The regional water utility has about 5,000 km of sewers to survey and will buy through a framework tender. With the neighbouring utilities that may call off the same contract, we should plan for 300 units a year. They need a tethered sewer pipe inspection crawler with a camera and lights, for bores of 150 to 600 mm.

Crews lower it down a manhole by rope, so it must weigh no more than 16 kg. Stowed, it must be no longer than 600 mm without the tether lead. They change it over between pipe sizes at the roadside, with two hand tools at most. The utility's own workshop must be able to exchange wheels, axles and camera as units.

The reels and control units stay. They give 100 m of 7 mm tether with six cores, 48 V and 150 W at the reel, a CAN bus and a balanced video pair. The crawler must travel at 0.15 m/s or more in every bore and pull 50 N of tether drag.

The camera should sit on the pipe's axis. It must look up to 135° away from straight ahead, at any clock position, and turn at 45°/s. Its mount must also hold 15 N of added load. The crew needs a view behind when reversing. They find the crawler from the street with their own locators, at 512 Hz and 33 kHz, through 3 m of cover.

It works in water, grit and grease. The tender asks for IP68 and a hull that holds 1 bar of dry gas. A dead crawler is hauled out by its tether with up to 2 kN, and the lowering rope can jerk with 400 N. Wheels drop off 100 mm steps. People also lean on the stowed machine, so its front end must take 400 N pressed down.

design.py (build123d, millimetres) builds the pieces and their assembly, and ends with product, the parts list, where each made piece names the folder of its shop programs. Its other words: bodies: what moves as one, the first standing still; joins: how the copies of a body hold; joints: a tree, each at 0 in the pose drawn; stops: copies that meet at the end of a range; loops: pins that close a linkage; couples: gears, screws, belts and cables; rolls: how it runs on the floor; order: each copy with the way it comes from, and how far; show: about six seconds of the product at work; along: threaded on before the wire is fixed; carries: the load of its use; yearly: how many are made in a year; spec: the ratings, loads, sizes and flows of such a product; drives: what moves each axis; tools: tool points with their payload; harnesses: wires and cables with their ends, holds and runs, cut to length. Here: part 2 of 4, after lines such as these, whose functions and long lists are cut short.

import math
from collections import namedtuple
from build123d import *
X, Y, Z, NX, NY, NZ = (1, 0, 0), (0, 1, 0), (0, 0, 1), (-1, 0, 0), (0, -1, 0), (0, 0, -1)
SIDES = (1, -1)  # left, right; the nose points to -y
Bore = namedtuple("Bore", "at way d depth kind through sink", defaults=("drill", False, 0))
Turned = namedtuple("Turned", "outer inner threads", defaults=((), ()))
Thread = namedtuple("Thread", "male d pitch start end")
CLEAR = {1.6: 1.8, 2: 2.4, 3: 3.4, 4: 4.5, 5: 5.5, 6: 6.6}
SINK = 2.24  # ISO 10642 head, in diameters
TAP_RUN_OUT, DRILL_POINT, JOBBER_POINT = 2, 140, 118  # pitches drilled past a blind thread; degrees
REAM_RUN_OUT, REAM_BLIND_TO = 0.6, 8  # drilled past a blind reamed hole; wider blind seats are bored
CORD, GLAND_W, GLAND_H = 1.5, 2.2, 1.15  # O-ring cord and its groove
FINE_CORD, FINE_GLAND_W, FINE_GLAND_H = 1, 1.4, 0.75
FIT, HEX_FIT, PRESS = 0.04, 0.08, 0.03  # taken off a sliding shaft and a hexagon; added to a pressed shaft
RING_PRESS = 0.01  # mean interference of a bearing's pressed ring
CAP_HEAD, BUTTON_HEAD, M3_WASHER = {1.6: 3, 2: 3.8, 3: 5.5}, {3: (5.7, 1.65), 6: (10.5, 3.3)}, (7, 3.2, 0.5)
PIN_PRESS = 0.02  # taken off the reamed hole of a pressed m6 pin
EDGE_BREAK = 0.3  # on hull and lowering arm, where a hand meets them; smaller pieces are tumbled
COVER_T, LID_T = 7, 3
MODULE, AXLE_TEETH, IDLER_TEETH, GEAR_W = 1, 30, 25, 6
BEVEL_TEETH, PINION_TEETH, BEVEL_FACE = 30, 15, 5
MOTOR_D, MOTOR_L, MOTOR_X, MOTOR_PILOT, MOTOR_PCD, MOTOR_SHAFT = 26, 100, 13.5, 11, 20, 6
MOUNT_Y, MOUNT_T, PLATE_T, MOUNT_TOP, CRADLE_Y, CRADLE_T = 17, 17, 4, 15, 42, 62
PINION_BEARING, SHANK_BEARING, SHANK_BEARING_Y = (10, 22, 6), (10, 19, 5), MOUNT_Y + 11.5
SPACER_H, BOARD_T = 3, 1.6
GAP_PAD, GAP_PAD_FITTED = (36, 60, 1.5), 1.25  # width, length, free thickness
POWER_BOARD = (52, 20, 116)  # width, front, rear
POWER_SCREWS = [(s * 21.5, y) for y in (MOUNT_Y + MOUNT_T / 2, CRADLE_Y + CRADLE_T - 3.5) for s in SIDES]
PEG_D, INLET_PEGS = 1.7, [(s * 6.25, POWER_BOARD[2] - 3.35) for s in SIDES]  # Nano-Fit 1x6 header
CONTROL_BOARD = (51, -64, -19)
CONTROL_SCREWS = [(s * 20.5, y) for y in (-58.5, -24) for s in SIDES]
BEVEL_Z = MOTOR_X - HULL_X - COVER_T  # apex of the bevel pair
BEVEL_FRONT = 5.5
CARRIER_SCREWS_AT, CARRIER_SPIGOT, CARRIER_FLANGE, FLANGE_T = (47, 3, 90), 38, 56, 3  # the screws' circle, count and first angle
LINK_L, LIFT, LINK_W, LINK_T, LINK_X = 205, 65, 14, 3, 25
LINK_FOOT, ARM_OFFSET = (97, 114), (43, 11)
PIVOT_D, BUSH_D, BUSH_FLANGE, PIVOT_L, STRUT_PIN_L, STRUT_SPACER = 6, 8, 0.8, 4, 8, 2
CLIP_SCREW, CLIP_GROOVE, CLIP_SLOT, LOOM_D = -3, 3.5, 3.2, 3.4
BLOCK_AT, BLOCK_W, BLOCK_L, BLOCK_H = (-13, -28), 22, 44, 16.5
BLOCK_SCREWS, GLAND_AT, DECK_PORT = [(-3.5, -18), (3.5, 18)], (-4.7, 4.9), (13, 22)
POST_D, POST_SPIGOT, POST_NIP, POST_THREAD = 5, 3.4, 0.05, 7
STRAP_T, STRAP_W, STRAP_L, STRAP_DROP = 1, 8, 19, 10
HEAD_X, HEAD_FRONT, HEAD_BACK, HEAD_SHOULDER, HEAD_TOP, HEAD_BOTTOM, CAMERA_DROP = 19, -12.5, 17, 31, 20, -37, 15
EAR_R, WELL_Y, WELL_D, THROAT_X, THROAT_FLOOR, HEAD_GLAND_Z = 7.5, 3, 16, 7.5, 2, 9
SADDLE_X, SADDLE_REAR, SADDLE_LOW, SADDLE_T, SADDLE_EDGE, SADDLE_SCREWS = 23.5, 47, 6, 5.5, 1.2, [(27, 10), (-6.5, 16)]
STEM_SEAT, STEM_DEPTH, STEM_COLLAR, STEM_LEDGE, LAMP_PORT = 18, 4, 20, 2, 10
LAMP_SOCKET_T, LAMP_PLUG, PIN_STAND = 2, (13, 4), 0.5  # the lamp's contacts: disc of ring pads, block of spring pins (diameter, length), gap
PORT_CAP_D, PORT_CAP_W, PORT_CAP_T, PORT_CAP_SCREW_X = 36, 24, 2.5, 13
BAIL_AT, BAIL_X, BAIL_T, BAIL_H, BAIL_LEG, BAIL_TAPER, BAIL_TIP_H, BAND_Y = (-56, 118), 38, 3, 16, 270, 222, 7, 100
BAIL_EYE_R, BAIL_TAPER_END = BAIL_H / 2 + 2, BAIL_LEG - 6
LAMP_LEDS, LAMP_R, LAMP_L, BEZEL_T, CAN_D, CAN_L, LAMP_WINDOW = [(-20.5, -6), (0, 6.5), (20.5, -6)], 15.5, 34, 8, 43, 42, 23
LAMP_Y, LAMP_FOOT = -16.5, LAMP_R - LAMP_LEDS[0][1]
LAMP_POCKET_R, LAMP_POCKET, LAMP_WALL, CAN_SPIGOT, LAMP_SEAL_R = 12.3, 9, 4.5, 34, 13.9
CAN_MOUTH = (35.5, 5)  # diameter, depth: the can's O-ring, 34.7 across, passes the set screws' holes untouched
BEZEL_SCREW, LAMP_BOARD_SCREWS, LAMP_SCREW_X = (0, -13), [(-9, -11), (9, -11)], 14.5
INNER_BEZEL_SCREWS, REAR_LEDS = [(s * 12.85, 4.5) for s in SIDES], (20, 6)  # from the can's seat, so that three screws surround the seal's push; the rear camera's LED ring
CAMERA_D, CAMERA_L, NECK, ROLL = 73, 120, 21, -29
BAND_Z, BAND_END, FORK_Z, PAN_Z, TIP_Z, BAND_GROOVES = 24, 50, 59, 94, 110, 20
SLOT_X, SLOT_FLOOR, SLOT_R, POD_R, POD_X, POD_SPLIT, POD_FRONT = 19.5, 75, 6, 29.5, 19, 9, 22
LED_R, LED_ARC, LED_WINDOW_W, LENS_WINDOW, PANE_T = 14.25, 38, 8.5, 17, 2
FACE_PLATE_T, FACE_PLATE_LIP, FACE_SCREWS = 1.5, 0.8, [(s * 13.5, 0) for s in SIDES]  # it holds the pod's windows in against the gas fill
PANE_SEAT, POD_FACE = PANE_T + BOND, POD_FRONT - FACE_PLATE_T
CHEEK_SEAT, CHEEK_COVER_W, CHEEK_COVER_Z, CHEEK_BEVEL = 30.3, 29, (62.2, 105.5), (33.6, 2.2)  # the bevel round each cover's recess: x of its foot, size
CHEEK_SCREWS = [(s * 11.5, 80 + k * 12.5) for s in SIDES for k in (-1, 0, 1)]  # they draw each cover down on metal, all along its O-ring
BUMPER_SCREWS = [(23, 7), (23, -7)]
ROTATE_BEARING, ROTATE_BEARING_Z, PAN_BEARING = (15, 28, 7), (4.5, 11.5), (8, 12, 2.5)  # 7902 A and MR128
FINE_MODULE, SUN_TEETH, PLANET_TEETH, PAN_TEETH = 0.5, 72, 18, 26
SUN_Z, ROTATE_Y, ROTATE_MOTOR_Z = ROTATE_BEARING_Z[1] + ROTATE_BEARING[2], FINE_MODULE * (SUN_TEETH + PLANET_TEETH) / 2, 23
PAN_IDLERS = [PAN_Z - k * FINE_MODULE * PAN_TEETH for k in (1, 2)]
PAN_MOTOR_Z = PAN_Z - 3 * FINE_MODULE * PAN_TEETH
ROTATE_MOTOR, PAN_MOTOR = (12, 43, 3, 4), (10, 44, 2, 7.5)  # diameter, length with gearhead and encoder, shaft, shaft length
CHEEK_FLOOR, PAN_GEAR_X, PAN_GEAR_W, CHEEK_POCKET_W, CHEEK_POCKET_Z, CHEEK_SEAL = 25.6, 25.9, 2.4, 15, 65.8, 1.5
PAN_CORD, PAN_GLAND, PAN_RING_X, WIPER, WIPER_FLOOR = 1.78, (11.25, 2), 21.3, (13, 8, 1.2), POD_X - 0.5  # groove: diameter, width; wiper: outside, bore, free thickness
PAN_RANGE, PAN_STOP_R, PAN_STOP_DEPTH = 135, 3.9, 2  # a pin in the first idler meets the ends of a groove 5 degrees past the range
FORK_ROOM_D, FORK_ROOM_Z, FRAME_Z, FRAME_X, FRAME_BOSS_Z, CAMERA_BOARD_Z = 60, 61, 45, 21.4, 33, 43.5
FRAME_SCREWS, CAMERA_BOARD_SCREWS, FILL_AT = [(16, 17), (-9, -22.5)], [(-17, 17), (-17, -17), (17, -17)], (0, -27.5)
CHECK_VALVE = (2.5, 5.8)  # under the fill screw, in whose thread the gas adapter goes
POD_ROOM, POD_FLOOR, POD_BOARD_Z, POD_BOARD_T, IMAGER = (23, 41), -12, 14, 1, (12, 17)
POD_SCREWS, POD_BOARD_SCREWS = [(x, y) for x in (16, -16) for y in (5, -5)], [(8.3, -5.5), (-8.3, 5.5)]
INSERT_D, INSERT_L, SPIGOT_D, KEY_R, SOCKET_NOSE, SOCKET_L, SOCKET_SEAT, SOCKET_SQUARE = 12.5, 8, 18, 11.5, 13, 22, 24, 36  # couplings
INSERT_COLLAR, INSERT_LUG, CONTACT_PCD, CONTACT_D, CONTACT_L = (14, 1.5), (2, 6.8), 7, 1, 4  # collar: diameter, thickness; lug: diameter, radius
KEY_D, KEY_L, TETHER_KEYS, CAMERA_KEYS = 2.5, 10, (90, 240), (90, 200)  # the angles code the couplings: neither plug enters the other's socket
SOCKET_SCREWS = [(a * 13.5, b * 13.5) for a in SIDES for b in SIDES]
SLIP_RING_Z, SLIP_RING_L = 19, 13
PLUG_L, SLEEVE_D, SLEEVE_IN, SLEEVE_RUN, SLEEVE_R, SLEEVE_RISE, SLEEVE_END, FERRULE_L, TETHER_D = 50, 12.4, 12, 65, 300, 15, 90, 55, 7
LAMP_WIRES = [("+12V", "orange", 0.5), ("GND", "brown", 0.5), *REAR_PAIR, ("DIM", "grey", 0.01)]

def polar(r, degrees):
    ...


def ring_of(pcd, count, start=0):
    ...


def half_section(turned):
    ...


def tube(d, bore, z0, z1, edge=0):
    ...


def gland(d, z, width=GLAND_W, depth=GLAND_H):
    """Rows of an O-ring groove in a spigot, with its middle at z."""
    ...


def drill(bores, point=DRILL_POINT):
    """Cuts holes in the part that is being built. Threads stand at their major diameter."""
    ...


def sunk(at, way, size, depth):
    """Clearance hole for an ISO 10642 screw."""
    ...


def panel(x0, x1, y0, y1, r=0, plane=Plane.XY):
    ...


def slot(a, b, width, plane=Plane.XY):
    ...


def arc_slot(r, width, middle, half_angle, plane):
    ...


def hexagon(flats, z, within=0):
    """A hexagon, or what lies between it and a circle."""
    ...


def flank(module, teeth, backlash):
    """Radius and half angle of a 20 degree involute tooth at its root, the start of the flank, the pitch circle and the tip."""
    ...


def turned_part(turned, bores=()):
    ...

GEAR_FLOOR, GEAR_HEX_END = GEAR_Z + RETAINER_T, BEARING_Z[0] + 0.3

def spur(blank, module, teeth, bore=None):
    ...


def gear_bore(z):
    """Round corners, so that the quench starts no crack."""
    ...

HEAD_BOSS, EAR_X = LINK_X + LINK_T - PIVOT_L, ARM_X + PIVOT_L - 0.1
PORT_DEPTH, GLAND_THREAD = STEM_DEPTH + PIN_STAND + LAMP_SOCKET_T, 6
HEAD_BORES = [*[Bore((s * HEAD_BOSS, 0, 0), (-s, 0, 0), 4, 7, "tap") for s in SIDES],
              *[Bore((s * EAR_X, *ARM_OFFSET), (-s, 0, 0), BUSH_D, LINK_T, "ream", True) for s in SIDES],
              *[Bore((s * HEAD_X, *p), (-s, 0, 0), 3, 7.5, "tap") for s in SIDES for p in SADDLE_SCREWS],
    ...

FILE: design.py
def make_camera_carrier():
    low = ARM_OFFSET[1] - EAR_R
    with BuildPart() as carrier:
        with BuildSketch(Plane.YZ) as side:
            Polygon((HEAD_FRONT, HEAD_BOTTOM), (HEAD_BACK, HEAD_BOTTOM), (HEAD_BACK, low), (HEAD_SHOULDER, low), (HEAD_SHOULDER, HEAD_TOP), (HEAD_FRONT, HEAD_TOP), align=None)
            fillet(side.vertices().filter_by(lambda v: abs(v.X - HEAD_BACK) < 0.01), 5.5)
        extrude(amount=HEAD_X, both=True)
        extrude(slot((HEAD_BACK, ARM_OFFSET[1]), ARM_OFFSET, 2 * EAR_R, Plane.YZ), EAR_X, both=True)
        with BuildSketch(Plane.YZ):
            Circle(5.5)
        extrude(amount=HEAD_BOSS, both=True)
        with BuildSketch(Plane.XY.offset(HEAD_TOP)):
            add(panel(LINK_T - EAR_X, EAR_X - LINK_T, HEAD_SHOULDER, 70, 3.2))
            add(panel(-THROAT_X, THROAT_X, HEAD_BACK, 70, 3.2))
        extrude(amount=THROAT_FLOOR - HEAD_TOP, mode=Mode.SUBTRACT)
        drill(HEAD_BORES)
    return carrier.part


SADDLE_DECK, SADDLE_TOP = HEAD_TOP + 2.5, HEAD_TOP + SADDLE_T
SKIRT_X, RAIL_FRONT, RAIL_Z = 22.3, -10, 13  # a rail stands out along each side, above the skirt
SADDLE_BORES = [*[Bore((s * x, *p), (-s, 0, 0), 3.2, x - HEAD_X, through=True) for s in SIDES for x, p in zip((SKIRT_X, SADDLE_X), SADDLE_SCREWS)],
                *[sunk((s * LAMP_SCREW_X, WELL_Y, HEAD_TOP), Z, 3, SADDLE_T) for s in SIDES],
                Bore((0, WELL_Y, HEAD_TOP), Z, STEM_SEAT + 0.3, SADDLE_T, through=True),
                Bore((0, WELL_Y, SADDLE_TOP), NZ, STEM_COLLAR + 0.3, SADDLE_T - STEM_LEDGE, "flat")]
STEM_RING_Z, STEM_TOP = (-2.2, SADDLE_T + 2.2), SADDLE_T + 4.3
PORT_SPIGOT = [(STEM_SEAT - FIT, -STEM_DEPTH, 0.4), *gland(STEM_SEAT - FIT, STEM_RING_Z[0], 1.5, FINE_GLAND_H)]
# The stem is the lamp's plug, clamped between saddle and lamp. The carrier's port stays shut by its bonded socket when the lamp is lifted off
LAMP_STEM = Turned([*PORT_SPIGOT, (STEM_SEAT - FIT, STEM_LEDGE), (STEM_COLLAR, STEM_LEDGE), (STEM_COLLAR, SADDLE_T), (LAMP_PORT - FIT, SADDLE_T),
                    *gland(LAMP_PORT - FIT, STEM_RING_Z[1], 1.5, FINE_GLAND_H), (LAMP_PORT - FIT, STEM_TOP, 0.3)],
                   [(LAMP_PLUG[0], -STEM_DEPTH), (LAMP_PLUG[0], LAMP_PLUG[1] - STEM_DEPTH), (6, LAMP_PLUG[1] - STEM_DEPTH, 2), (6, STEM_TOP, 0.6)])
PORT_CAP = Turned([*PORT_SPIGOT, (STEM_SEAT - FIT, 0), (PORT_CAP_D, 0), (PORT_CAP_D, PORT_CAP_T, 0.5)])
PORT_CAP_BORES = [sunk((s * PORT_CAP_SCREW_X, 0, PORT_CAP_T), NZ, 3, PORT_CAP_T) for s in SIDES]


def make_lamp_stem():
    return turned_part(LAMP_STEM)


def make_port_cap():
    """Covers the lamp's socket in pipes that are too small for the lamp."""
    with BuildPart() as cap:
        revolve(half_section(PORT_CAP), Axis.Z)
        Box(2 * PORT_CAP_D, PORT_CAP_W, PORT_CAP_D, mode=Mode.INTERSECT)
        drill(PORT_CAP_BORES)
    return cap.part


def make_lamp_saddle():
    with BuildPart() as saddle:
        extrude(panel(-SKIRT_X, SKIRT_X, HEAD_FRONT, SADDLE_REAR, 1, Plane.XY.offset(SADDLE_LOW)), SADDLE_DECK - SADDLE_LOW)
        extrude(panel(-SADDLE_X, SADDLE_X, RAIL_FRONT, SADDLE_REAR, 1, Plane.XY.offset(RAIL_Z)), SADDLE_DECK - RAIL_Z)
        with BuildSketch(Plane.XZ):
            with Locations(*[(s * SADDLE_X, SADDLE_DECK) for s in SIDES]):
                RegularPolygon(SADDLE_EDGE, 4)
        extrude(amount=SADDLE_REAR, both=True, mode=Mode.SUBTRACT)
        extrude(panel(-HEAD_X, HEAD_X, HEAD_FRONT + 3, LAMP_Y + LAMP_L - 2, 4, Plane.XY.offset(HEAD_TOP)), SADDLE_T)
        extrude(panel(-HEAD_X - 0.05, HEAD_X + 0.05, HEAD_FRONT, SADDLE_REAR), HEAD_TOP, mode=Mode.SUBTRACT)
        drill(SADDLE_BORES)
    return saddle.part


BLOCK_EDGE = 1
BLOCK_ROOM, BLOCK_SEAL = (13.6, 22.6, 14.5), 2.1
# Each post stands on a turned shoulder, and its spigot is seal-welded under the lid. The screws nip the block by 0.05 before they seat on the posts
BLOCK_POST = Turned([(POST_SPIGOT, -LID_T, 0.3), (POST_SPIGOT, 0), (POST_D, 0), (POST_D, BLOCK_H - POST_NIP, 0.2)])
POST_BORES = [Bore((0, 0, BLOCK_H - POST_NIP), NZ, 3, POST_THREAD, "tap")]
GLAND_MOUTH = (GLAND_AT[0], BLOCK_L / 2, GLAND_AT[1])
BLOCK_BORES = [*[Bore((x, y, 0), Z, POST_D + 0.3, BLOCK_H, through=True) for x, y in BLOCK_SCREWS],
               Bore(GLAND_MOUTH, NY, 6, GLAND_THREAD + 1.5, "tap"), Bore(GLAND_MOUTH, NY, 3.8, 13, through=True)]


def block_room(grow):
    x, y = BLOCK_ROOM[0] / 2 + grow, BLOCK_ROOM[1] / 2 + grow
    return panel(-x, x, -y, y, 2.1 + grow)


def make_deck_block():
    with BuildPart() as block:
        with BuildSketch():
            RectangleRounded(BLOCK_W, BLOCK_L, 3)
        extrude(amount=BLOCK_H)
        chamfer(block.edges().group_by(Axis.Z)[-1], BLOCK_EDGE)
        extrude(block_room(0), BLOCK_ROOM[2], mode=Mode.SUBTRACT)
        extrude(block_room(BLOCK_SEAL + GLAND_W / 2) - block_room(BLOCK_SEAL - GLAND_W / 2), GLAND_H, mode=Mode.SUBTRACT)
        drill(BLOCK_BORES)
    return block.part


def make_block_post():
    return turned_part(BLOCK_POST, POST_BORES)


STRAP_BEND = BLOCK_W / 2 - BLOCK_SCREWS[1][0] + 0.2 - STRAP_T  # from the screw to the start of the bend


def strap_top():
    with BuildSketch() as top:
        add(panel(STRAP_BEND - STRAP_L, STRAP_BEND, -STRAP_W / 2, STRAP_W / 2))
        Circle(CLEAR[3] / 2, mode=Mode.SUBTRACT)
    return top.sketch


def make_block_strap():
    """Spreads the rear screw's hold over the gland; its leg keeps it from turning."""
    with BuildPart() as strap:
        extrude(strap_top(), STRAP_T)
        revolve(panel(-STRAP_W / 2, STRAP_W / 2, 0, STRAP_T, plane=Plane.YZ.offset(STRAP_BEND)), Axis((STRAP_BEND, 0, -STRAP_T), Y), 90)
        extrude(panel(STRAP_BEND + STRAP_T, STRAP_BEND + 2 * STRAP_T, -STRAP_W / 2, STRAP_W / 2, plane=Plane.XY.offset(-STRAP_DROP)), STRAP_DROP - STRAP_T)
    return strap.part


CLIP = (14, 8, 7)
CLIP_BORES = [Bore((CLIP_SCREW, 0, 0), Z, 3, CLIP[2], "tap", True)]


def make_cable_clamp():
    with BuildPart() as clamp:
        with BuildSketch():
            RectangleRounded(*CLIP[:2], 1)
        extrude(amount=CLIP[2])
        extrude(panel(CLIP_GROOVE - CLIP_SLOT / 2, CLIP_GROOVE + CLIP_SLOT / 2, -CLIP[1], CLIP[1]), CLIP_SLOT, mode=Mode.SUBTRACT)
        drill(CLIP_BORES)
    return clamp.part


BAIL_BORES = [Bore((s * (BAIL_X + BAIL_T), 0, 0), (-s, 0, 0), BUSH_D, BAIL_T, "ream", True) for s in SIDES]


def bail_leg(plane=Plane.XY):
    top = BAIL_H / 2
    with BuildSketch(plane) as leg:
        Polygon((0, -top), (BAIL_TAPER, -top), (BAIL_TAPER_END, top - BAIL_TIP_H), (BAIL_LEG, top - BAIL_TIP_H), (BAIL_LEG, top), (0, top), align=None)
        Circle(BAIL_EYE_R)
    return leg.sketch


def make_lowering_arm():
    with BuildPart() as bail:
        for s in SIDES:
            extrude(bail_leg(Plane.YZ.offset(s * BAIL_X)), s * BAIL_T)
        revolve(panel(BAIL_X, BAIL_X + BAIL_T, BAIL_H / 2 - BAIL_TIP_H, BAIL_H / 2, plane=Plane.XZ.offset(-BAIL_LEG)), Axis((0, BAIL_LEG, 0), Z), 180)
        chamfer(bail.edges().filter_by(Axis.X, reverse=True).filter_by(Axis.Z, reverse=True), EDGE_BREAK)
        drill(BAIL_BORES)
    return bail.part


# ---------------------------------------------------------------- lamp

def lamp_outline(r, z):
    with BuildSketch(Plane.XY.offset(z)) as sketch:
        Polygon(*LAMP_LEDS[::-1], align=None)
        offset(amount=r)
    return sketch.sketch


LAMP_PORT_Z, CAN_RING_Z, LAMP_SLOT, LAMP_SLOT_Y = LAMP_Y - WELL_Y, 7.3, (20, 9), -1
FLANK_WAYS = [Vector(s * (LAMP_LEDS[1][1] - LAMP_LEDS[2][1]), LAMP_LEDS[2][0], 0).normalized() for s in SIDES]
FLANK_R = LAMP_R + LAMP_LEDS[1][1] * FLANK_WAYS[0].Y
CAN_SCREWS = [Bore(tuple(way * FLANK_R + Vector(0, 0, 3 - LAMP_L)), tuple(-way), 3, 4.5, "tap", True) for way in FLANK_WAYS]
LAMP_BORES = [Bore((0, 0, -LAMP_L), Z, *CAN_MOUTH, "ream", sink=CAN_MOUTH[0] + 0.6),
              Bore((0, 0, CAN_MOUTH[1] - LAMP_L), Z, CAN_SPIGOT, LAMP_L - LAMP_POCKET - LAMP_WALL - CAN_MOUTH[1], "ream", sink=CAN_MOUTH[0] - 0.1),
              *[Bore((*p, -LAMP_POCKET), NZ, CLEAR[3], LAMP_WALL, through=True) for p in INNER_BEZEL_SCREWS],
              Bore((*BEZEL_SCREW, -LAMP_POCKET), NZ, 3, LAMP_WALL, "tap", True),
              *[Bore((x, y, -LAMP_POCKET), NZ, 2, LAMP_WALL, "tap", True) for x, y in LAMP_BOARD_SCREWS],
              Bore((0, -LAMP_FOOT, LAMP_PORT_Z), Y, LAMP_PORT, 6, "ream", True, LAMP_PORT + 0.8),
              *[Bore((s * LAMP_SCREW_X, -LAMP_FOOT, LAMP_PORT_Z), Y, 3, 6, "tap") for s in SIDES]]


def make_lamp_body():
    with BuildPart() as body:
        extrude(lamp_outline(LAMP_R, 0), -LAMP_L)
        extrude(lamp_outline(LAMP_POCKET_R, 0), -LAMP_POCKET, mode=Mode.SUBTRACT)
        extrude(lamp_outline(LAMP_SEAL_R + FINE_GLAND_W / 2, 0) - lamp_outline(LAMP_SEAL_R - FINE_GLAND_W / 2, 0), -FINE_GLAND_H, mode=Mode.SUBTRACT)
        with BuildSketch():
            with Locations((0, LAMP_SLOT_Y)):
                RectangleRounded(*LAMP_SLOT, 3.2)
        extrude(amount=-LAMP_L, mode=Mode.SUBTRACT)
        drill([*LAMP_BORES, *CAN_SCREWS])
    return body.part


BEZEL_EDGE, BEZEL_CBORE, BEZEL_SPIGOT, OPTIC_D, OPTIC_H = 2, 4.2, 1.5, 20, 13.2
LAMP_BEZEL_BORES = [*[Bore((x, y, BEZEL_T), NZ, OPTIC_D + 0.1, BEZEL_T + BEZEL_SPIGOT, through=True) for x, y in LAMP_LEDS],
                    *[Bore((x, y, BEZEL_T), NZ, LAMP_WINDOW + 0.1, PANE_SEAT, "flat") for x, y in LAMP_LEDS],
                    *[Bore((*p, -BEZEL_SPIGOT), Z, 3, 5, "tap") for p in INNER_BEZEL_SCREWS],
                    Bore((*BEZEL_SCREW, BEZEL_T), NZ, CLEAR[3], BEZEL_T + BEZEL_SPIGOT, through=True), Bore((*BEZEL_SCREW, BEZEL_T), NZ, 6.5, BEZEL_CBORE, "flat")]


def make_lamp_bezel():
    with BuildPart() as bezel:
        extrude(lamp_outline(LAMP_R, 0), BEZEL_T)
        chamfer(bezel.edges().group_by(Axis.Z)[-1], BEZEL_EDGE)
        extrude(lamp_outline(LAMP_POCKET_R - 0.1, 0), -BEZEL_SPIGOT)
        drill(LAMP_BEZEL_BORES)
    return bezel.part


LAMP_CAN = Turned([(CAN_D, -CAN_L, 1.5), (CAN_D, 0), (CAN_MOUTH[0] - FIT, 0), (CAN_MOUTH[0] - FIT, 1.3, 0.2), (CAN_SPIGOT - FIT, 1.3), *gland(CAN_SPIGOT - FIT, CAN_RING_Z),
                   (CAN_SPIGOT - FIT, 9.6, 0.4)],
                  [(LAMP_WINDOW + 0.1, -CAN_L), (LAMP_WINDOW + 0.1, PANE_SEAT - CAN_L), (REAR_LEDS[0] + 0.1, PANE_SEAT - CAN_L), (REAR_LEDS[0] + 0.1, 10 - CAN_L), (28, 10 - CAN_L), (28, 9.6)])


def make_lamp_can():
    return turned_part(LAMP_CAN)


# ---------------------------------------------------------------- couplings: z = 0 is the socket's mouth

# Before home, the spigot enters at 10, the keys at 7, the nut's thread at 5 and the contacts at 3.5
SOCKET_THREAD, NUT_THREAD, PLUG_RING_Z, PLUG_DEPTH = Thread(True, 30, 1, 0, -7.5), Thread(False, 30, 1, -5, 0), -6, 10  # M30 x 1
SOCKET_FLOOR = -PLUG_DEPTH - 0.5  # the shells' flanges seat, and the inserts stay apart
SOCKET_END = [(28.4, -10), (28.4, SOCKET_THREAD.end), (30, SOCKET_THREAD.end), (30, 0, 0.7)]
PLUG_END = [(SPIGOT_D - FIT, -PLUG_DEPTH, 0.6), *gland(SPIGOT_D - FIT, PLUG_RING_Z), (SPIGOT_D - FIT, 0), (28, 0), (28, FLANGE_T, 0.3)]
SOCKET_RING_Z, ANCHOR_Z, ANCHOR_L = -18, 22, 10


def insert_seat(face, way):
    """Rows of the counterbore that an insert's collar stops in."""
    floor = face + way * INSERT_COLLAR[1]
    return [(INSERT_COLLAR[0], face), (INSERT_COLLAR[0], floor), (INSERT_D, floor)][::way]


def insert_notch(face, way):
    return Bore((0, INSERT_LUG[1], face), way, INSERT_LUG[0], INSERT_COLLAR[1], "flat")


def plug_bores(keys, mouth=0):
    return [insert_notch(mouth - PLUG_DEPTH, Z), *[Bore((*polar(KEY_R, a), mouth), Z, KEY_D - PIN_PRESS, FLANGE_T, "ream", True) for a in keys]]


def socket_bores(keys):
    return [*SOCKET_BORES, insert_notch(SOCKET_FLOOR, NZ), *[Bore((*polar(KEY_R, a), 0), NZ, KEY_D + 0.1, KEY_L - FLANGE_T + 1, sink=KEY_D + 0.9) for a in keys]]


SOCKET = Turned([(SOCKET_SEAT - FIT, -SOCKET_L, 0.5), *gland(SOCKET_SEAT - FIT, SOCKET_RING_Z), (SOCKET_SEAT - FIT, -SOCKET_NOSE), (47, -SOCKET_NOSE), (47, -10, 0.3), *SOCKET_END],
                [(INSERT_D, -SOCKET_L), *insert_seat(SOCKET_FLOOR, -1), (SPIGOT_D, SOCKET_FLOOR), (SPIGOT_D, 0, 0.6)], [SOCKET_THREAD])
SOCKET_BORES = [sunk((x, y, FLANGE_T - SOCKET_NOSE), NZ, 3, FLANGE_T) for x, y in SOCKET_SCREWS]
SOCKET_MARK, PLUG_MARK = Bore((0, SOCKET_SQUARE / 2, FLANGE_T / 2 - SOCKET_NOSE), NY, 1.5, 0.4), Bore((0, SPIGOT_D / 2, 28), NY, 1.5, 0.4)  # index dots
NUT_D = 37
NUT_DIMPLES = [Bore((x, y, -1.5), (-2 * x / NUT_D, -2 * y / NUT_D, 0), 6, 0.3) for x, y in ring_of(NUT_D, 10)]
COUPLING_NUT = Turned([(NUT_D, -9, 0.8), (NUT_D, 7, 1.5)],
                      [(30.5, -9), (30.5, NUT_THREAD.start), (30, NUT_THREAD.start), (30, 0), (30.5, 0), (30.5, FLANGE_T), (SPIGOT_D + 0.4, FLANGE_T), (SPIGOT_D + 0.4, 7)], [NUT_THREAD])
TETHER_PLUG = Turned([*PLUG_END, (SPIGOT_D, FLANGE_T), (SPIGOT_D, PLUG_L, 1.5)],
                     [*insert_seat(-PLUG_DEPTH, 1), (INSERT_D, ANCHOR_Z), (TETHER_D + 1, ANCHOR_Z), (TETHER_D + 1, PLUG_L - SLEEVE_IN), (SLEEVE_D + 0.1, PLUG_L - SLEEVE_IN),
                      (SLEEVE_D + 0.1, PLUG_L)])
# The tether's aramid is folded back over the anchor's boss and bound; the anchor bears on the plug's shoulder, and the shell is filled with epoxy
TETHER_ANCHOR = Turned([(10, -ANCHOR_L, 0.4), (10, -3), (INSERT_D - 0.1, -3), (INSERT_D - 0.1, 0, 0.4)], [(TETHER_D + 0.1, -ANCHOR_L, 0.4), (TETHER_D + 0.1, 0)])
FERRULE = Turned([(17, 0, 1), (17, 16), (10, FERRULE_L)], [(SLEEVE_D + 0.1, 0), (SLEEVE_D + 0.1, SLEEVE_IN), (TETHER_D + 0.3, SLEEVE_IN), (TETHER_D + 0.3, FERRULE_L)])


def keyed_socket(bores):
    with BuildPart() as socket:
        revolve(half_section(SOCKET), Axis.Z)
        Box(SOCKET_SQUARE, SOCKET_SQUARE, 3 * SOCKET_L, mode=Mode.INTERSECT)
        drill(bores)
    return socket.part


def make_coupling_socket():
    return keyed_socket([*socket_bores(TETHER_KEYS), SOCKET_MARK])


def make_camera_socket():
    return keyed_socket(socket_bores(CAMERA_KEYS))


def make_coupling_nut():
    with BuildPart() as nut:
        revolve(half_section(COUPLING_NUT), Axis.Z)
        drill(NUT_DIMPLES, JOBBER_POINT)
    return nut.part


def make_tether_plug():
    return turned_part(TETHER_PLUG, [*plug_bores(TETHER_KEYS), PLUG_MARK])


def make_tether_anchor():
    return turned_part(TETHER_ANCHOR)


def make_ferrule():
    return turned_part(FERRULE)


# ---------------------------------------------------------------- camera

MOUTH = SOCKET_NOSE - NECK
SPINDLE_END = SLIP_RING_Z + SLIP_RING_L
# The clutch's hub clamps the bearings. The sun gear slips on it under a disc spring, whose nut is set by torque gauge and locked: 300 N on greased faces give 0.55 N m
CLUTCH_FLANGE, CLUTCH_JOURNAL, CLUTCH_FACE = (27, 1.7), 21, 5  # the flange: diameter, height
CLUTCH_SPRING, CLUTCH_SET = (25, 12.2, 0.7, 1.6), 0.2  # outside, bore, thickness, free height; how far it is pressed
SPINDLE_SEAT_END = SUN_Z - 1
SPINDLE_THREAD = Thread(True, 12, 1, SPINDLE_END, SPINDLE_SEAT_END + 1.6)


def spindle_section(stock=0):
    """Seal land and bearing seat are ground."""
    land, seat = SPIGOT_D + stock, ROTATE_BEARING[0] + stock
    from_mouth = lambda rows: [(d, z + MOUTH, *edge) for d, z, *edge in rows]
    return Turned([*from_mouth([*PLUG_END, (land, FLANGE_T)]), (land, ROTATE_BEARING_Z[0], 0.4), (seat, ROTATE_BEARING_Z[0]), (seat, SPINDLE_SEAT_END, 0.3),
                   (10.6, SPINDLE_SEAT_END), (10.6, SPINDLE_THREAD.end), (12, SPINDLE_THREAD.end), (12, SPINDLE_END, 0.6)],
                  [*from_mouth([*insert_seat(-PLUG_DEPTH, 1), (INSERT_D, 6), (8, 6)]), (8, SPINDLE_END)], [SPINDLE_THREAD])


def make_camera_spindle():
    return turned_part(spindle_section(), plug_bores(CAMERA_KEYS, MOUTH))

FORK_RING_Z, FORK_SEAT, ROTATE_SEAT, BAND_GROOVE_H = FORK_Z - 3, 67, ROTATE_BEARING[1] + 0.03, 0.7
FORK_SPIGOT = FORK_SEAT - 2 * FIT  # it centres the fork, and with it the rotate pinion on the sun gear
BARREL = Turned([(38, 0), (62, 12), (CAMERA_D, BAND_Z), (CAMERA_D, FORK_Z, 0.5)],
                [(SPIGOT_D + 0.6, 0), (SPIGOT_D + 0.6, 1), (24, 1), (24, ROTATE_BEARING_Z[0]), (ROTATE_SEAT, ROTATE_BEARING_Z[0]), (ROTATE_SEAT, SUN_Z, 0.4),
                 (61, SUN_Z), (61, FORK_Z - 15), (66.4, FORK_Z - 15), (66.4, FORK_Z - 12), (66, FORK_Z - 12), (66, FORK_Z - 6), (FORK_SEAT, FORK_Z - 6), (FORK_SEAT, FORK_Z, 0.5)],
                [Thread(False, 66, 1, FORK_Z - 6, FORK_Z - 12)])
GRIP_D = 8.4  # the band's grip flutes


def make_camera_barrel():
    with BuildPart() as barrel:
        revolve(half_section(BARREL), Axis.Z)
        with PolarLocations((CAMERA_D + GRIP_D) / 2 - BAND_GROOVE_H, BAND_GROOVES):
            Cylinder(GRIP_D / 2, 2 * BAND_END, mode=Mode.SUBTRACT)
    return barrel.part


FORK = Turned([(66, FORK_Z - 13, 0.6), (66, FORK_Z - 7.5), (64.5, FORK_Z - 7.5), (64.5, FORK_Z - 5.5), (FORK_SPIGOT, FORK_Z - 5.5), *gland(FORK_SPIGOT, FORK_RING_Z), (FORK_SPIGOT, FORK_Z),
               (71.5, FORK_Z), (71.5, 68), (59, TIP_Z, 0, 150)],
              [(FORK_ROOM_D, FORK_Z - 13, 0.4), (FORK_ROOM_D, FORK_ROOM_Z), (0, FORK_ROOM_Z), (0, TIP_Z)], [Thread(True, 66, 1, FORK_Z - 13, FORK_Z - 7.5)])
PAN_GLANDS = [Bore((s * (PAN_RING_X + PAN_GLAND[1] / 2), 0, PAN_Z), (-s, 0, 0), *PAN_GLAND, "flat") for s in SIDES]
FORK_BORES = [*[Bore((s * CHEEK_FLOOR, 0, PAN_Z), (-s, 0, 0), *size) for s in SIDES
                for size in ((PAN_BEARING[0] + 0.2, CHEEK_FLOOR - SLOT_X, "drill", True), (9.8, PAN_BEARING[2] + 0.15, "flat"), (PAN_BEARING[1] - RING_PRESS, PAN_BEARING[2], "ream"))],
              *[Bore((CHEEK_FLOOR, 0, z), NX, 2, 4, "ream") for z in PAN_IDLERS],
              Bore((0, ROTATE_Y, FORK_ROOM_Z), Z, ROTATE_MOTOR[0] + 0.5, ROTATE_MOTOR_Z + ROTATE_MOTOR[1] + 0.5 - FORK_ROOM_Z, "flat"),
              *[Bore((s * CHEEK_SEAT, y, z), (-s, 0, 0), 2, 5.2, "tap") for s in SIDES for y, z in CHEEK_SCREWS],
              *[Bore((s * x, y, TIP_Z), NZ, 2, 4.8, "tap") for s in SIDES for x, y in BUMPER_SCREWS],
              *[Bore((x, y, FORK_ROOM_Z), Z, 3, 6, "tap") for x, y in FRAME_SCREWS],
              Bore((*FILL_AT, SLOT_FLOOR), NZ, 3, 6, "tap"), Bore((*FILL_AT, FORK_ROOM_Z), Z, CHECK_VALVE[0], 7.5, through=True)]
TUNNELS, TUNNEL_END = [(PAN_GEAR_X + PAN_GEAR_W / 2, PAN_GEAR_W + 0.7), (-26.5, 4.3)], PAN_IDLERS[1] + 1.2  # for the gears and for the wires: x, width
BOWL_STEPS, BOWL_RIM_Z, CHEEK_PLAY = [(POD_X, 68), (15, PAN_Z - POD_R - 1)], 70.5, 0.3  # the steps: radius, floor


def cheek_plane(s, x):
    return Plane((s * x, 0, PAN_Z), (0, s, 0), (s, 0, 0))


def cheek_shape(width, rear, front, corner, grow, plane):
    """Round toward the nose, squared off toward the barrel; the origin is on the pan axis."""
    half, middle = width / 2 + grow, front - width / 2 - PAN_Z
    with BuildSketch(plane) as sketch:
        add(panel(-half, half, rear - grow - PAN_Z, middle))
        fillet(sketch.vertices().group_by(Axis.Y)[0], corner + grow)
        with Locations((0, middle)):
            Circle(half)
    return sketch.sketch


def cheek_outline(grow=0, plane=Plane.XY):
    return cheek_shape(CHEEK_COVER_W, *CHEEK_COVER_Z, 5, grow, plane)


def cheek_pocket(grow=0, plane=Plane.XY):
    return cheek_shape(CHEEK_POCKET_W, CHEEK_POCKET_Z, PAN_Z + CHEEK_POCKET_W / 2, 4.3, grow, plane)


def make_camera_fork():
    with BuildPart() as fork:
        revolve(half_section(FORK), Axis.Z)
        extrude(panel(-SLOT_X, SLOT_X, SLOT_FLOOR, 2 * TIP_Z, SLOT_R, Plane.XZ), CAMERA_D, both=True, mode=Mode.SUBTRACT)
        extrude(panel(-SLOT_X, SLOT_X, -23.5, 23.5, 8.3, Plane.XY.offset(BOWL_RIM_Z)), POD_R, mode=Mode.SUBTRACT)
        for r, floor in BOWL_STEPS:
            with BuildSketch(Plane.XY.offset(floor)):
                Circle(r)
            extrude(amount=POD_R, mode=Mode.SUBTRACT)
        for s, (x, width) in zip(SIDES, TUNNELS):
            seat = cheek_plane(s, CHEEK_SEAT)
            extrude(cheek_outline(CHEEK_PLAY, seat), 10, mode=Mode.SUBTRACT)
            extrude(cheek_outline(CHEEK_PLAY + CHEEK_BEVEL[1], cheek_plane(s, sum(CHEEK_BEVEL))), -CHEEK_BEVEL[1] - 0.5, taper=45, mode=Mode.SUBTRACT)
            extrude(cheek_pocket(0, seat), CHEEK_FLOOR - CHEEK_SEAT, mode=Mode.SUBTRACT)
            extrude(cheek_pocket(CHEEK_SEAL + FINE_GLAND_W / 2, seat) - cheek_pocket(CHEEK_SEAL - FINE_GLAND_W / 2, seat), -FINE_GLAND_H, mode=Mode.SUBTRACT)
            extrude(slot((x, -6.5), (x, 6.5), width, Plane.XY.offset(FORK_ROOM_Z)), TUNNEL_END - FORK_ROOM_Z, mode=Mode.SUBTRACT)
        extrude(arc_slot(PAN_STOP_R, 2.5, 0, PAN_RANGE + 1, Plane((CHEEK_FLOOR, 0, PAN_IDLERS[0]), Z, X)), PAN_STOP_DEPTH, dir=NX, mode=Mode.SUBTRACT)
        drill([*FORK_BORES, *PAN_GLANDS])
    return fork.part


CHEEK_COVER_T = 1.5
CHEEK_BORES = [sunk((y, z - PAN_Z, CHEEK_COVER_T), NZ, 2, CHEEK_COVER_T) for y, z in CHEEK_SCREWS]


def make_cheek_cover():
    with BuildPart() as cover:
        extrude(cheek_outline(), CHEEK_COVER_T)
        drill(CHEEK_BORES)
    return cover.part


BUMPER_SEAT = 2


def make_fork_bumper():
    high = CAMERA_L - TIP_Z
    with BuildPart() as bumper:
        revolve(half_section(Turned([(FORK.outer[-1][0], 0), (46, high, 0, 13)])), Axis.Z)
        split(bisect_by=Plane.YZ.offset(SLOT_X))
        for y in (-13, -2, 2, 13):
            extrude(panel(SLOT_X, CAMERA_D, y - 0.7, y + 0.7, plane=Plane.XY.offset(high / 2)), high, mode=Mode.SUBTRACT)
        drill([Bore((x, y, high), NZ, d, depth, "flat") for x, y in BUMPER_SCREWS for d, depth in ((CLEAR[2], high), (4.4, high - BUMPER_SEAT))])
    return bumper.part


FRAME_SEAT, FRAME_BOSS_R, PAN_SET_X, LEAD_WAY, LEAD_WAY_Z = FORK_ROOM_Z - 5, 8.8, 15, 7, 54
FRAME_BORES = [Bore((0, ROTATE_Y, FRAME_BOSS_Z), Z, ROTATE_MOTOR[0], FORK_ROOM_Z - FRAME_BOSS_Z, "ream", True, ROTATE_MOTOR[0] + 0.8),
               Bore((FRAME_X, 0, PAN_MOTOR_Z), NX, PAN_MOTOR[0], FRAME_X - 4, "ream", True),
               Bore((FRAME_BOSS_R + 2, ROTATE_Y, FRAME_BOSS_Z + 5), NX, 3, 5.5, "tap", True), Bore((PAN_SET_X, 0, FRAME_Z), Z, 3, 5.5, "tap", True),
               *[Bore((x, y, FRAME_Z), Z, *size) for x, y in FRAME_SCREWS for size in ((CLEAR[3], FORK_ROOM_Z - FRAME_Z, "drill", True), (6, FRAME_SEAT - FRAME_Z, "flat"))],
               Bore((*FILL_AT, FRAME_Z), Z, 2.5, FORK_ROOM_Z - FRAME_Z, through=True),
               *[Bore((x, y, CAMERA_BOARD_Z), Z, 2, 5.2, "tap") for x, y in CAMERA_BOARD_SCREWS]]


def make_motor_frame():
    with BuildPart() as frame:
        extrude(panel(-FORK_ROOM_D, FRAME_X, -FORK_ROOM_D, FORK_ROOM_D, plane=Plane.XY.offset(FRAME_Z)), FORK_ROOM_Z - FRAME_Z)
        extrude(panel(-FRAME_BOSS_R, FRAME_BOSS_R + 2, ROTATE_Y - 8, FORK_ROOM_D, 3, Plane.XY.offset(FRAME_BOSS_Z)), FRAME_Z - FRAME_BOSS_Z)
        Cylinder(FORK_ROOM_D / 2 - FIT, 2 * FORK_ROOM_Z, mode=Mode.INTERSECT)
        with BuildSketch(Plane.XY.offset(CAMERA_BOARD_Z)):
            with Locations(*CAMERA_BOARD_SCREWS):
                Circle(2.5)
        extrude(amount=FRAME_Z - CAMERA_BOARD_Z)
        extrude(panel(-FORK_ROOM_D, 6, -10, 10, 4.3), FORK_ROOM_Z, mode=Mode.SUBTRACT)
        extrude(panel(-LEAD_WAY / 2, LEAD_WAY / 2, 0, ROTATE_Y, plane=Plane.XY.offset(LEAD_WAY_Z)), 10, mode=Mode.SUBTRACT)
        drill(FRAME_BORES)
    return frame.part


SUN_FACE, SUN_TIP_D = (0.5, 4), FINE_MODULE * (SUN_TEETH + 2)
SUN_GEAR = Turned([*[(SUN_TIP_D, z) for z in SUN_FACE], (CLUTCH_SPRING[0] + 3, SUN_FACE[1]), (CLUTCH_SPRING[0] + 3, CLUTCH_FACE)],
                  [(CLUTCH_FLANGE[0] + 0.5, SUN_FACE[0]), (CLUTCH_FLANGE[0] + 0.5, CLUTCH_FLANGE[1]), (CLUTCH_JOURNAL, CLUTCH_FLANGE[1], 0.3), (CLUTCH_JOURNAL, CLUTCH_FACE)])
CLUTCH_HUB_H = CLUTCH_FACE - 0.3
CLUTCH_HUB = Turned([(18.5, 0), (18.5, 0.4), (CLUTCH_FLANGE[0], 0.4), CLUTCH_FLANGE, (CLUTCH_JOURNAL - FIT, CLUTCH_FLANGE[1]), (CLUTCH_JOURNAL - FIT, CLUTCH_HUB_H, 0.3)],
                    [(SPINDLE_THREAD.d, 0), (SPINDLE_THREAD.d, CLUTCH_HUB_H)], [SPINDLE_THREAD._replace(male=False, start=CLUTCH_HUB_H, end=0)])
SPANNER_HOLES = [Bore((x, y, CLUTCH_HUB_H), NZ, 2, 2.5) for x, y in ring_of(16.5, 2)]
D_FLAT = 0.375  # from the axis to the flat of a small motor's shaft, in diameters
ROTATE_PINION = tube(FINE_MODULE * (PLANET_TEETH + 2), 2 * D_FLAT * ROTATE_MOTOR[2] - 0.05, 0, SUN_FACE[1] - SUN_FACE[0])
PAN_TIP_D = FINE_MODULE * (PAN_TEETH + 2)
# The pan pinion slips on its hub likewise: 200 N give 0.2 N m
PAN_CLUTCH_SPRING, PAN_CLUTCH_SET, PAN_HUB_THREAD, PAN_HUB_END = (10, 5.2, 0.4, 0.7), 0.22, Thread(True, 5, 0.5, -4, 0.4), PAN_GEAR_W + 0.9
PAN_CLUTCH_HUB = Turned([(PAN_HUB_THREAD.d, PAN_HUB_THREAD.start, 0.3), (PAN_HUB_THREAD.d, PAN_GEAR_W), (9, PAN_GEAR_W), (9, PAN_HUB_END)],
                        [(2 * D_FLAT * PAN_MOTOR[2] - 0.1, z) for z in (PAN_HUB_THREAD.start, PAN_HUB_END)], [PAN_HUB_THREAD])
PAN_PINION = Turned([(PAN_TIP_D, 0), (PAN_TIP_D, PAN_GEAR_W)], [(PAN_HUB_THREAD.d + 0.05, 0), (PAN_HUB_THREAD.d + 0.05, PAN_GEAR_W, 0.3)])
PAN_IDLER = Turned([(4, -0.2), (4, 0), (PAN_TIP_D, 0), (PAN_TIP_D, PAN_GEAR_W), (4, PAN_GEAR_W), (4, PAN_GEAR_W + 0.2)], [(2.05, -0.2), (2.05, PAN_GEAR_W + 0.2)])
PAN_STOP = Bore((*polar(PAN_STOP_R, -180 / PAN_TEETH), PAN_GEAR_W), NZ, 2, PAN_GEAR_W, "ream", True)
# The trunnions slide in pod and bearings. Each is held by a set screw in a dimple, and is pushed out from inside the pod to renew its rings
# The tip is stepped down, so that its O-ring, 7 across, passes the set screw's hole untouched
TRUNNION_D, TRUNNION_TIP, TRUNNION_FIT, TRUNNION_RING_X, TRUNNION_STEP, TRUNNION_SET_X = 7.5, 6.5, 0.02, 12.9, 15, 16.6
SHANK_D, TRUNNION_END = TRUNNION_D - TRUNNION_FIT, POD_ROOM[0] / 2 - 0.4
PAN_SEAT = (PAN_BEARING[0] - 0.01, WIPER_FLOOR - 0.3, CHEEK_FLOOR + 0.05)  # for seal and bearing: diameter, from, to; its chamfer seats in the pod's lead-in
TRUNNION_SEATS = [(TRUNNION_TIP - TRUNNION_FIT, TRUNNION_END, TRUNNION_STEP), (SHANK_D, TRUNNION_STEP, PAN_SEAT[1]), PAN_SEAT]
TRUNNION_DIMPLE = Bore((SHANK_D / 2, 0, TRUNNION_SET_X), NX, 2.05, 0.6, "flat")


def trunnion_section(geared, stock=0):
    (tip, shank, seat), (_, start, end) = (d + stock for d, *_ in TRUNNION_SEATS), PAN_SEAT
    rows = [(tip, TRUNNION_END, 0.3), *gland(tip, TRUNNION_RING_X, 1.5, FINE_GLAND_H), (tip, TRUNNION_STEP), (shank, TRUNNION_STEP, 0.2), (shank, start),
            (seat, start + (seat - shank) / 2), (seat, end), (9, end)]
    if geared:
        return Turned([*rows, (9, PAN_GEAR_X), (PAN_TIP_D, PAN_GEAR_X), (PAN_TIP_D, PAN_GEAR_X + PAN_GEAR_W)])
    return Turned([*rows, (9, end + 0.8)], [(3.4, TRUNNION_END, 0.3), (3.4, end + 0.8, 1.2)])


def d_section(d, flat=None):
    with BuildSketch() as sketch:
        Circle(d / 2)
        add(panel(flat or D_FLAT * d, d, -d, d), mode=Mode.SUBTRACT)
    return sketch.sketch


def make_sun_gear():
    return spur(SUN_GEAR, FINE_MODULE, SUN_TEETH)


def make_clutch_hub():
    return turned_part(CLUTCH_HUB, SPANNER_HOLES)


def make_pan_clutch_hub():
    with BuildPart() as piece:
        revolve(half_section(PAN_CLUTCH_HUB), Axis.Z)
        extrude(d_section(PAN_MOTOR[2]), PAN_MOTOR[3], both=True, mode=Mode.SUBTRACT)
    return piece.part


def make_rotate_pinion():
    return spur(ROTATE_PINION, FINE_MODULE, PLANET_TEETH, d_section(ROTATE_MOTOR[2]))


def make_pan_pinion():
    return spur(PAN_PINION, FINE_MODULE, PAN_TEETH)


def make_pan_idler():
    with BuildPart() as idler:
        add(spur(PAN_IDLER, FINE_MODULE, PAN_TEETH))
        drill([PAN_STOP])
    return idler.part


def make_gear_trunnion():
    with BuildPart() as trunnion:
        add(spur(trunnion_section(True), FINE_MODULE, PAN_TEETH))
        drill([TRUNNION_DIMPLE])
    return trunnion.part


def make_wire_trunnion():
    return turned_part(trunnion_section(False), [TRUNNION_DIMPLE])


def ball_zone(z0, z1):
    across = lambda z: 2 * math.sqrt(POD_R ** 2 - z ** 2)
    return Turned([(across(z0), z0), (across(z1), z1, 0, POD_R)])


def pod_room(grow, z):
    half = (POD_ROOM[1] - POD_ROOM[0]) / 2
    return slot((0, -half), (0, half), POD_ROOM[0] + 2 * grow, Plane.XY.offset(z))


def led_arc(width, half_angle, z, middle=90):
    return arc_slot(LED_R, width, middle, half_angle, Plane.XY.offset(z))


POD_SEAL = 1.6
POD = Turned([*ball_zone(-28, 0).outer, ball_zone(0, POD_SPLIT).outer[1]])
POD_BEZEL = ball_zone(POD_SPLIT, POD_FACE)
POD_STEP, POD_LEAD_IN = TRUNNION_STEP - 0.1 - REAM_RUN_OUT, 0.35
POD_BORES = [*[Bore((s * POD_X, 0, 0), (-s, 0, 0), WIPER[0], POD_X - WIPER_FLOOR, "flat") for s in SIDES],
             *[Bore((s * WIPER_FLOOR, 0, 0), (-s, 0, 0), TRUNNION_D, WIPER_FLOOR - POD_STEP - REAM_RUN_OUT, "ream", sink=TRUNNION_D + 0.6) for s in SIDES],
             *[Bore((x, y, POD_SPLIT), NZ, 2, 4.8, "tap") for x, y in POD_SCREWS],
             *[Bore((s * TRUNNION_SET_X, 0, POD_SPLIT), NZ, 2, 6.3, "tap", True) for s in SIDES]]
POD_SCREW_SEAT = POD_SPLIT + 8
POD_BEZEL_BORES = [Bore((0, 0, POD_FACE), NZ, IMAGER[0] + 0.1, POD_FACE - POD_BOARD_Z, through=True), Bore((0, 0, POD_FACE), NZ, LENS_WINDOW + 0.1, PANE_SEAT, "flat"),
                   *[Bore((x, y, POD_FACE), NZ, *size) for x, y in POD_SCREWS for size in ((CLEAR[2], POD_FACE - POD_SPLIT, "drill", True), (4.2, POD_FACE - POD_SCREW_SEAT, "flat"))],
                   *[Bore((x, y, POD_FACE), NZ, 2, 4.3, "tap") for x, y in FACE_SCREWS],
                   *[Bore((x, y, POD_BOARD_Z), Z, 1.6, 3.6, "tap") for x, y in POD_BOARD_SCREWS]]


def make_camera_pod():
    with BuildPart() as pod:
        revolve(half_section(POD), Axis.Z)
        Box(2 * POD_X, CAMERA_D, CAMERA_D, mode=Mode.INTERSECT)
        extrude(pod_room(0, POD_FLOOR), POD_R, mode=Mode.SUBTRACT)
        extrude(pod_room(POD_SEAL + FINE_GLAND_W / 2, POD_SPLIT) - pod_room(POD_SEAL - FINE_GLAND_W / 2, POD_SPLIT), -FINE_GLAND_H, mode=Mode.SUBTRACT)
        drill([*POD_BORES, *[Bore((s * POD_STEP, 0, 0), (-s, 0, 0), TRUNNION_TIP, POD_STEP - 1, "ream", True, TRUNNION_TIP + 2 * POD_LEAD_IN) for s in SIDES]])
    return pod.part


def make_pod_bezel():
    with BuildPart() as bezel:
        revolve(half_section(POD_BEZEL), Axis.Z)
        Box(2 * POD_X, CAMERA_D, CAMERA_D, mode=Mode.INTERSECT)
        extrude(pod_room(0, POD_SPLIT), POD_BOARD_Z - POD_SPLIT, mode=Mode.SUBTRACT)
        for middle in (90, 270):
            extrude(led_arc(LED_WINDOW_W, LED_ARC, POD_FACE, middle), PANE_SEAT, dir=NZ, mode=Mode.SUBTRACT)
            extrude(led_arc(LED_WINDOW_W - 2, LED_ARC - 10, POD_FACE, middle), POD_FACE - POD_BOARD_Z, dir=NZ, mode=Mode.SUBTRACT)
        drill(POD_BEZEL_BORES)
    return bezel.part


FACE_PLATE_BORES = [sunk((x, y, FACE_PLATE_T), NZ, 2, FACE_PLATE_T) for x, y in FACE_SCREWS]


def face_plate_blank():
    with BuildSketch() as blank:
        Circle(math.sqrt(POD_R ** 2 - POD_FRONT ** 2))
        Rectangle(2 * POD_X, CAMERA_D, mode=Mode.INTERSECT)
        Circle(LENS_WINDOW / 2 - FACE_PLATE_LIP, mode=Mode.SUBTRACT)
        for middle in (90, 270):
            add(led_arc(LED_WINDOW_W - 2 * FACE_PLATE_LIP, LED_ARC, 0, middle), mode=Mode.SUBTRACT)
    return blank.sketch


def make_face_plate():
    with BuildPart() as plate:
        extrude(face_plate_blank(), FACE_PLATE_T)
        drill(FACE_PLATE_BORES)
    return plate.part


def make_led_window():
    with BuildPart() as window:
        extrude(led_arc(LED_WINDOW_W - 0.3, LED_ARC, 0), PANE_T, dir=Z)
    return window.part


# ---------------------------------------------------------------- bare boards

def board(shape, screws, size, thickness=BOARD_T):
    with BuildPart() as laminate:
        with BuildSketch():
            add(shape)
            with Locations(*screws):
                Circle(size / 2 + 0.1, mode=Mode.SUBTRACT)
        extrude(amount=thickness)
    return laminate.part


def make_power_board():
    with BuildSketch() as shape:
        add(panel(-POWER_BOARD[0] / 2, POWER_BOARD[0] / 2, *POWER_BOARD[1:], 2))
        with Locations(*INLET_PEGS):
            Circle(PEG_D / 2, mode=Mode.SUBTRACT)
    return board(shape.sketch, POWER_SCREWS, 3)


def make_controller_board():
    return board(panel(-CONTROL_BOARD[0] / 2, CONTROL_BOARD[0] / 2, *CONTROL_BOARD[1:], 6), CONTROL_SCREWS, 3)


def make_camera_board():
    """Its parts face the rear, so its x is the camera's -x."""
    with BuildSketch() as shape:
        Circle(FORK_ROOM_D / 2 - 1)
        add(panel(-FRAME_BOSS_R - 3, FRAME_BOSS_R + 1, ROTATE_Y - 9, FORK_ROOM_D, 3), mode=Mode.SUBTRACT)
        add(panel(20, FORK_ROOM_D, -8, 8, 2), mode=Mode.SUBTRACT)
    return board(shape.sketch, [(-x, y) for x, y in CAMERA_BOARD_SCREWS], 2)


def make_pod_board():
    with BuildSketch() as shape:
        add(pod_room(-0.4, 0))
        Circle(IMAGER[0] / 2 + 0.3, mode=Mode.SUBTRACT)
    return board(shape.sketch, POD_BOARD_SCREWS, 1.6, POD_BOARD_T)


def make_lamp_board():
    with BuildSketch() as shape:
        add(lamp_outline(LAMP_POCKET_R - 0.5, 0))
        with Locations(BEZEL_SCREW, *INNER_BEZEL_SCREWS):
            Circle(2.1, mode=Mode.SUBTRACT)
    return board(shape.sketch, LAMP_BOARD_SCREWS, 2)


# ---------------------------------------------------------------- bought parts

KEY = {"cap": {1.6: 1.5, 2: 1.5, 3: 2.5}, "button": {3: 2, 6: 4}, "sunk": {2: 1.3, 3: 2, 4: 2.5, 5: 3, 6: 4}, "set": {2: 0.9, 3: 1.5}}


def make_screw(kind, d, length):
    rows = [(d, -length, 0.1 * d)]
    if kind == "cap":
        rows += [(d, 0), (CAP_HEAD[d], 0), (CAP_HEAD[d], d, 0.1 * d)]
    elif kind == "button":
        rows += [(d, 0), (BUTTON_HEAD[d][0], 0), (BUTTON_HEAD[d][0], 0.25), (0.87 * d, BUTTON_HEAD[d][1], 0, d)]
    else:
        rows += [(d, -(SINK - 1) * d / 2), (SINK * d, 0)] if kind == "sunk" else [(d, 0)]
    with BuildPart() as screw:
        revolve(half_section(Turned(rows)), Axis.Z)
        extrude(hexagon(KEY[kind][d], rows[-1][1]), -0.4 * d, mode=Mode.SUBTRACT)
    return screw.part


PIVOT_THREAD = 5.5


def make_shoulder_screw(shoulder, d=4):
    with BuildPart() as screw:
        revolve(half_section(Turned([(d, -PIVOT_THREAD, 0.4), (d, 0), (PIVOT_D - FIT, 0), (PIVOT_D - FIT, shoulder), (10, shoulder), (10, shoulder + 1.4, 0.5)])), Axis.Z)
        extrude(hexagon(3, shoulder + 1.4), -2.5, mode=Mode.SUBTRACT)
    return screw.part


def make_nut(d, flats, height):
    with BuildPart() as nut:
        extrude(hexagon(flats, 0), height)
        Hole(d / 2)
    return nut.part


def make_ring(d, bore, length, edge=0):
    return turned_part(tube(d, bore, 0, length, edge))


def make_inner_ring(bore, outside, width):
    return make_ring(bore + 0.32 * (outside - bore), bore, width)


def make_outer_ring(bore, outside, width):
    return make_ring(outside, bore + 0.32 * (outside - bore) + 0.1, width)


def make_o_ring(bore, cord=CORD):
    with BuildPart() as ring:
        Torus((bore + cord) / 2, cord / 2)
    return ring.part


def make_x_ring(shaft, groove, cord):
    """Drawn in the middle of its gland."""
    with BuildPart() as ring:
        with BuildSketch(Plane.XZ):
            with Locations(((shaft + groove) / 4, 0)):
                Rectangle(0.7 * cord, 0.7 * cord)
                with GridLocations(0.6 * cord, 0.6 * cord, 2, 2):
                    Circle(0.2 * cord)
        revolve(axis=Axis.Z)
    return ring.part


def make_cord(shape, cord=CORD):
    """An O-ring laid along the edge of a sketch."""
    path = shape.faces()[0].outer_wire()
    with BuildPart() as ring:
        with BuildSketch(Plane(path @ 0, z_dir=path % 0)):
            Circle(cord / 2)
        sweep(path=path)
    return ring.part


def make_lip_seal(shaft, outside, width):
    lips = [(shaft + 1.5, 0), (shaft - 0.3, 0.2 * width), (shaft + 1.5, 0.5 * width), (shaft - 0.3, 0.8 * width), (shaft + 1.5, width)]
    return turned_part(Turned([(outside, 0, 0.3), (outside, width, 0.3)], lips))


def make_disc_spring(d, bore, t, height):
    return turned_part(Turned([(d, 0), (d, t)], [(bore, height - t), (bore, height)]))


def make_stop_bolt(d, length, head, crown):
    rim = head - crown + math.sqrt(crown ** 2 - d ** 2)
    with BuildPart() as bolt:
        revolve(half_section(Turned([(d, -length, 0.5), (d, 0), (2 * d, 0), (2 * d, rim), (0, head, 0, crown)], [(0, -length)])), Axis.Z)
        extrude(hexagon(1.6 * d, 0), length, both=True, mode=Mode.INTERSECT)
    return bolt.part


def make_gap_pad():
    with BuildPart() as pad:
        Box(*GAP_PAD, align=(Align.CENTER, Align.CENTER, Align.MIN))
    return pad.part


def make_insert(pins):
    """Its face lies on z = 0 and looks down."""
    with BuildPart() as insert:
        revolve(half_section(Turned([*[(d - FIT, z) for d, z in insert_seat(0, 1)], (INSERT_D - FIT, INSERT_L, 0.3)])), Axis.Z)
        with BuildSketch():
            with Locations((0, INSERT_LUG[1])):
                Circle((INSERT_LUG[0] - FIT) / 2)
        extrude(amount=INSERT_COLLAR[1])
        with BuildSketch():
            with PolarLocations(CONTACT_PCD / 2, 6):
                Circle(CONTACT_D / 2)
        extrude(amount=-CONTACT_L if pins else CONTACT_L, mode=Mode.ADD if pins else Mode.SUBTRACT)
    return insert.part


def make_lamp_plug():
    with BuildPart() as plug:
        revolve(half_section(tube(LAMP_PLUG[0] - FIT, 0, 0, LAMP_PLUG[1])), Axis.Z)
        with BuildSketch():
            with Locations(*[polar(1.4 * k, 120 * k) for k in range(len(LAMP_WIRES))]):
                Circle(CONTACT_D / 2)
        extrude(amount=-PIN_STAND)
    return plug.part


def make_rear_camera():
    case = Turned([(REAR_LEDS[0], 0, 0.3), REAR_LEDS, (IMAGER[0], REAR_LEDS[1]), (*IMAGER, 0.5)])
    return turned_part(case, [Bore((0, 0, 0), Z, 7, 1, "flat"), *[Bore((x, y, 0), Z, 3, 1, "flat") for x, y in ring_of(15, 6)]])


def make_pivot_bush():
    return turned_part(Turned([(11, -BUSH_FLANGE), (11, 0), (BUSH_D + PRESS, 0), (BUSH_D + PRESS, LINK_T - 0.1)], [(PIVOT_D, -BUSH_FLANGE), (PIVOT_D, LINK_T - 0.1)]))


def bevel(teeth, mate, front, hub_d, back):
    """A straight bevel gear with its apex at the origin."""
    cone = math.atan2(teeth, mate)
    slant = MODULE * math.hypot(teeth, mate) / 2
    along, out = Vector(math.sin(cone), 0, math.cos(cone)), Vector(math.cos(cone), 0, -math.sin(cone))
    toe = 1 - BEVEL_FACE / slant
    row = lambda high, f: (2 * f * (along * slant + out * high).X, f * (along * slant + out * high).Z)
    heel = row(-2 * MODULE, 1)
    rows = [(row(-2 * MODULE, toe)[0], front), row(MODULE, toe), row(MODULE, 1), heel, (hub_d, heel[1]), (hub_d, back)]
    virtual = teeth / math.cos(cone)
    side = [polar(r, 180 / virtual - half) for r, half in flank(MODULE, virtual, 0.12)]
    side.append((side[-1][0] + 0.3, side[-1][1] + 0.1))
    gap = [along * slant + out * (u - MODULE * virtual / 2) + Vector(0, way * v, 0) for way in (1, -1) for u, v in side[::way]]
    cutter = Solid.make_loft([Wire.make_polygon([p * f for p in gap]) for f in (toe - 0.08, 1.05)], True)
    with BuildPart() as wheel:
        revolve(half_section(Turned(rows)), Axis.Z)
        with PolarLocations(0, teeth, 180 / teeth):
            add(cutter, mode=Mode.SUBTRACT)
    return wheel.part


def make_bevel_wheel():
    with BuildPart() as wheel:
        add(bevel(BEVEL_TEETH, PINION_TEETH, BEVEL_FRONT, 15, GEAR_FLOOR - BEVEL_Z))
        extrude(gear_bore(0), GEAR_FLOOR - BEVEL_Z, mode=Mode.SUBTRACT)
    return wheel.part


PINION_HUB, PINION_END, SHAFT_FLAT = 12.5, SHANK_BEARING_Y + SHANK_BEARING[2], 2.5


def make_bevel_pinion():
    with BuildPart() as pinion:
        add(bevel(PINION_TEETH, BEVEL_TEETH, 11, PINION_HUB, MOUNT_Y))
        revolve(half_section(Turned([(PINION_BEARING[0] + RING_PRESS, MOUNT_Y), (PINION_BEARING[0] + RING_PRESS, PINION_END, 0.4)])), Axis.Z)
        extrude(d_section(MOTOR_SHAFT + HEX_FIT, SHAFT_FLAT + HEX_FIT / 2), PINION_END, mode=Mode.SUBTRACT)
    return pinion.part
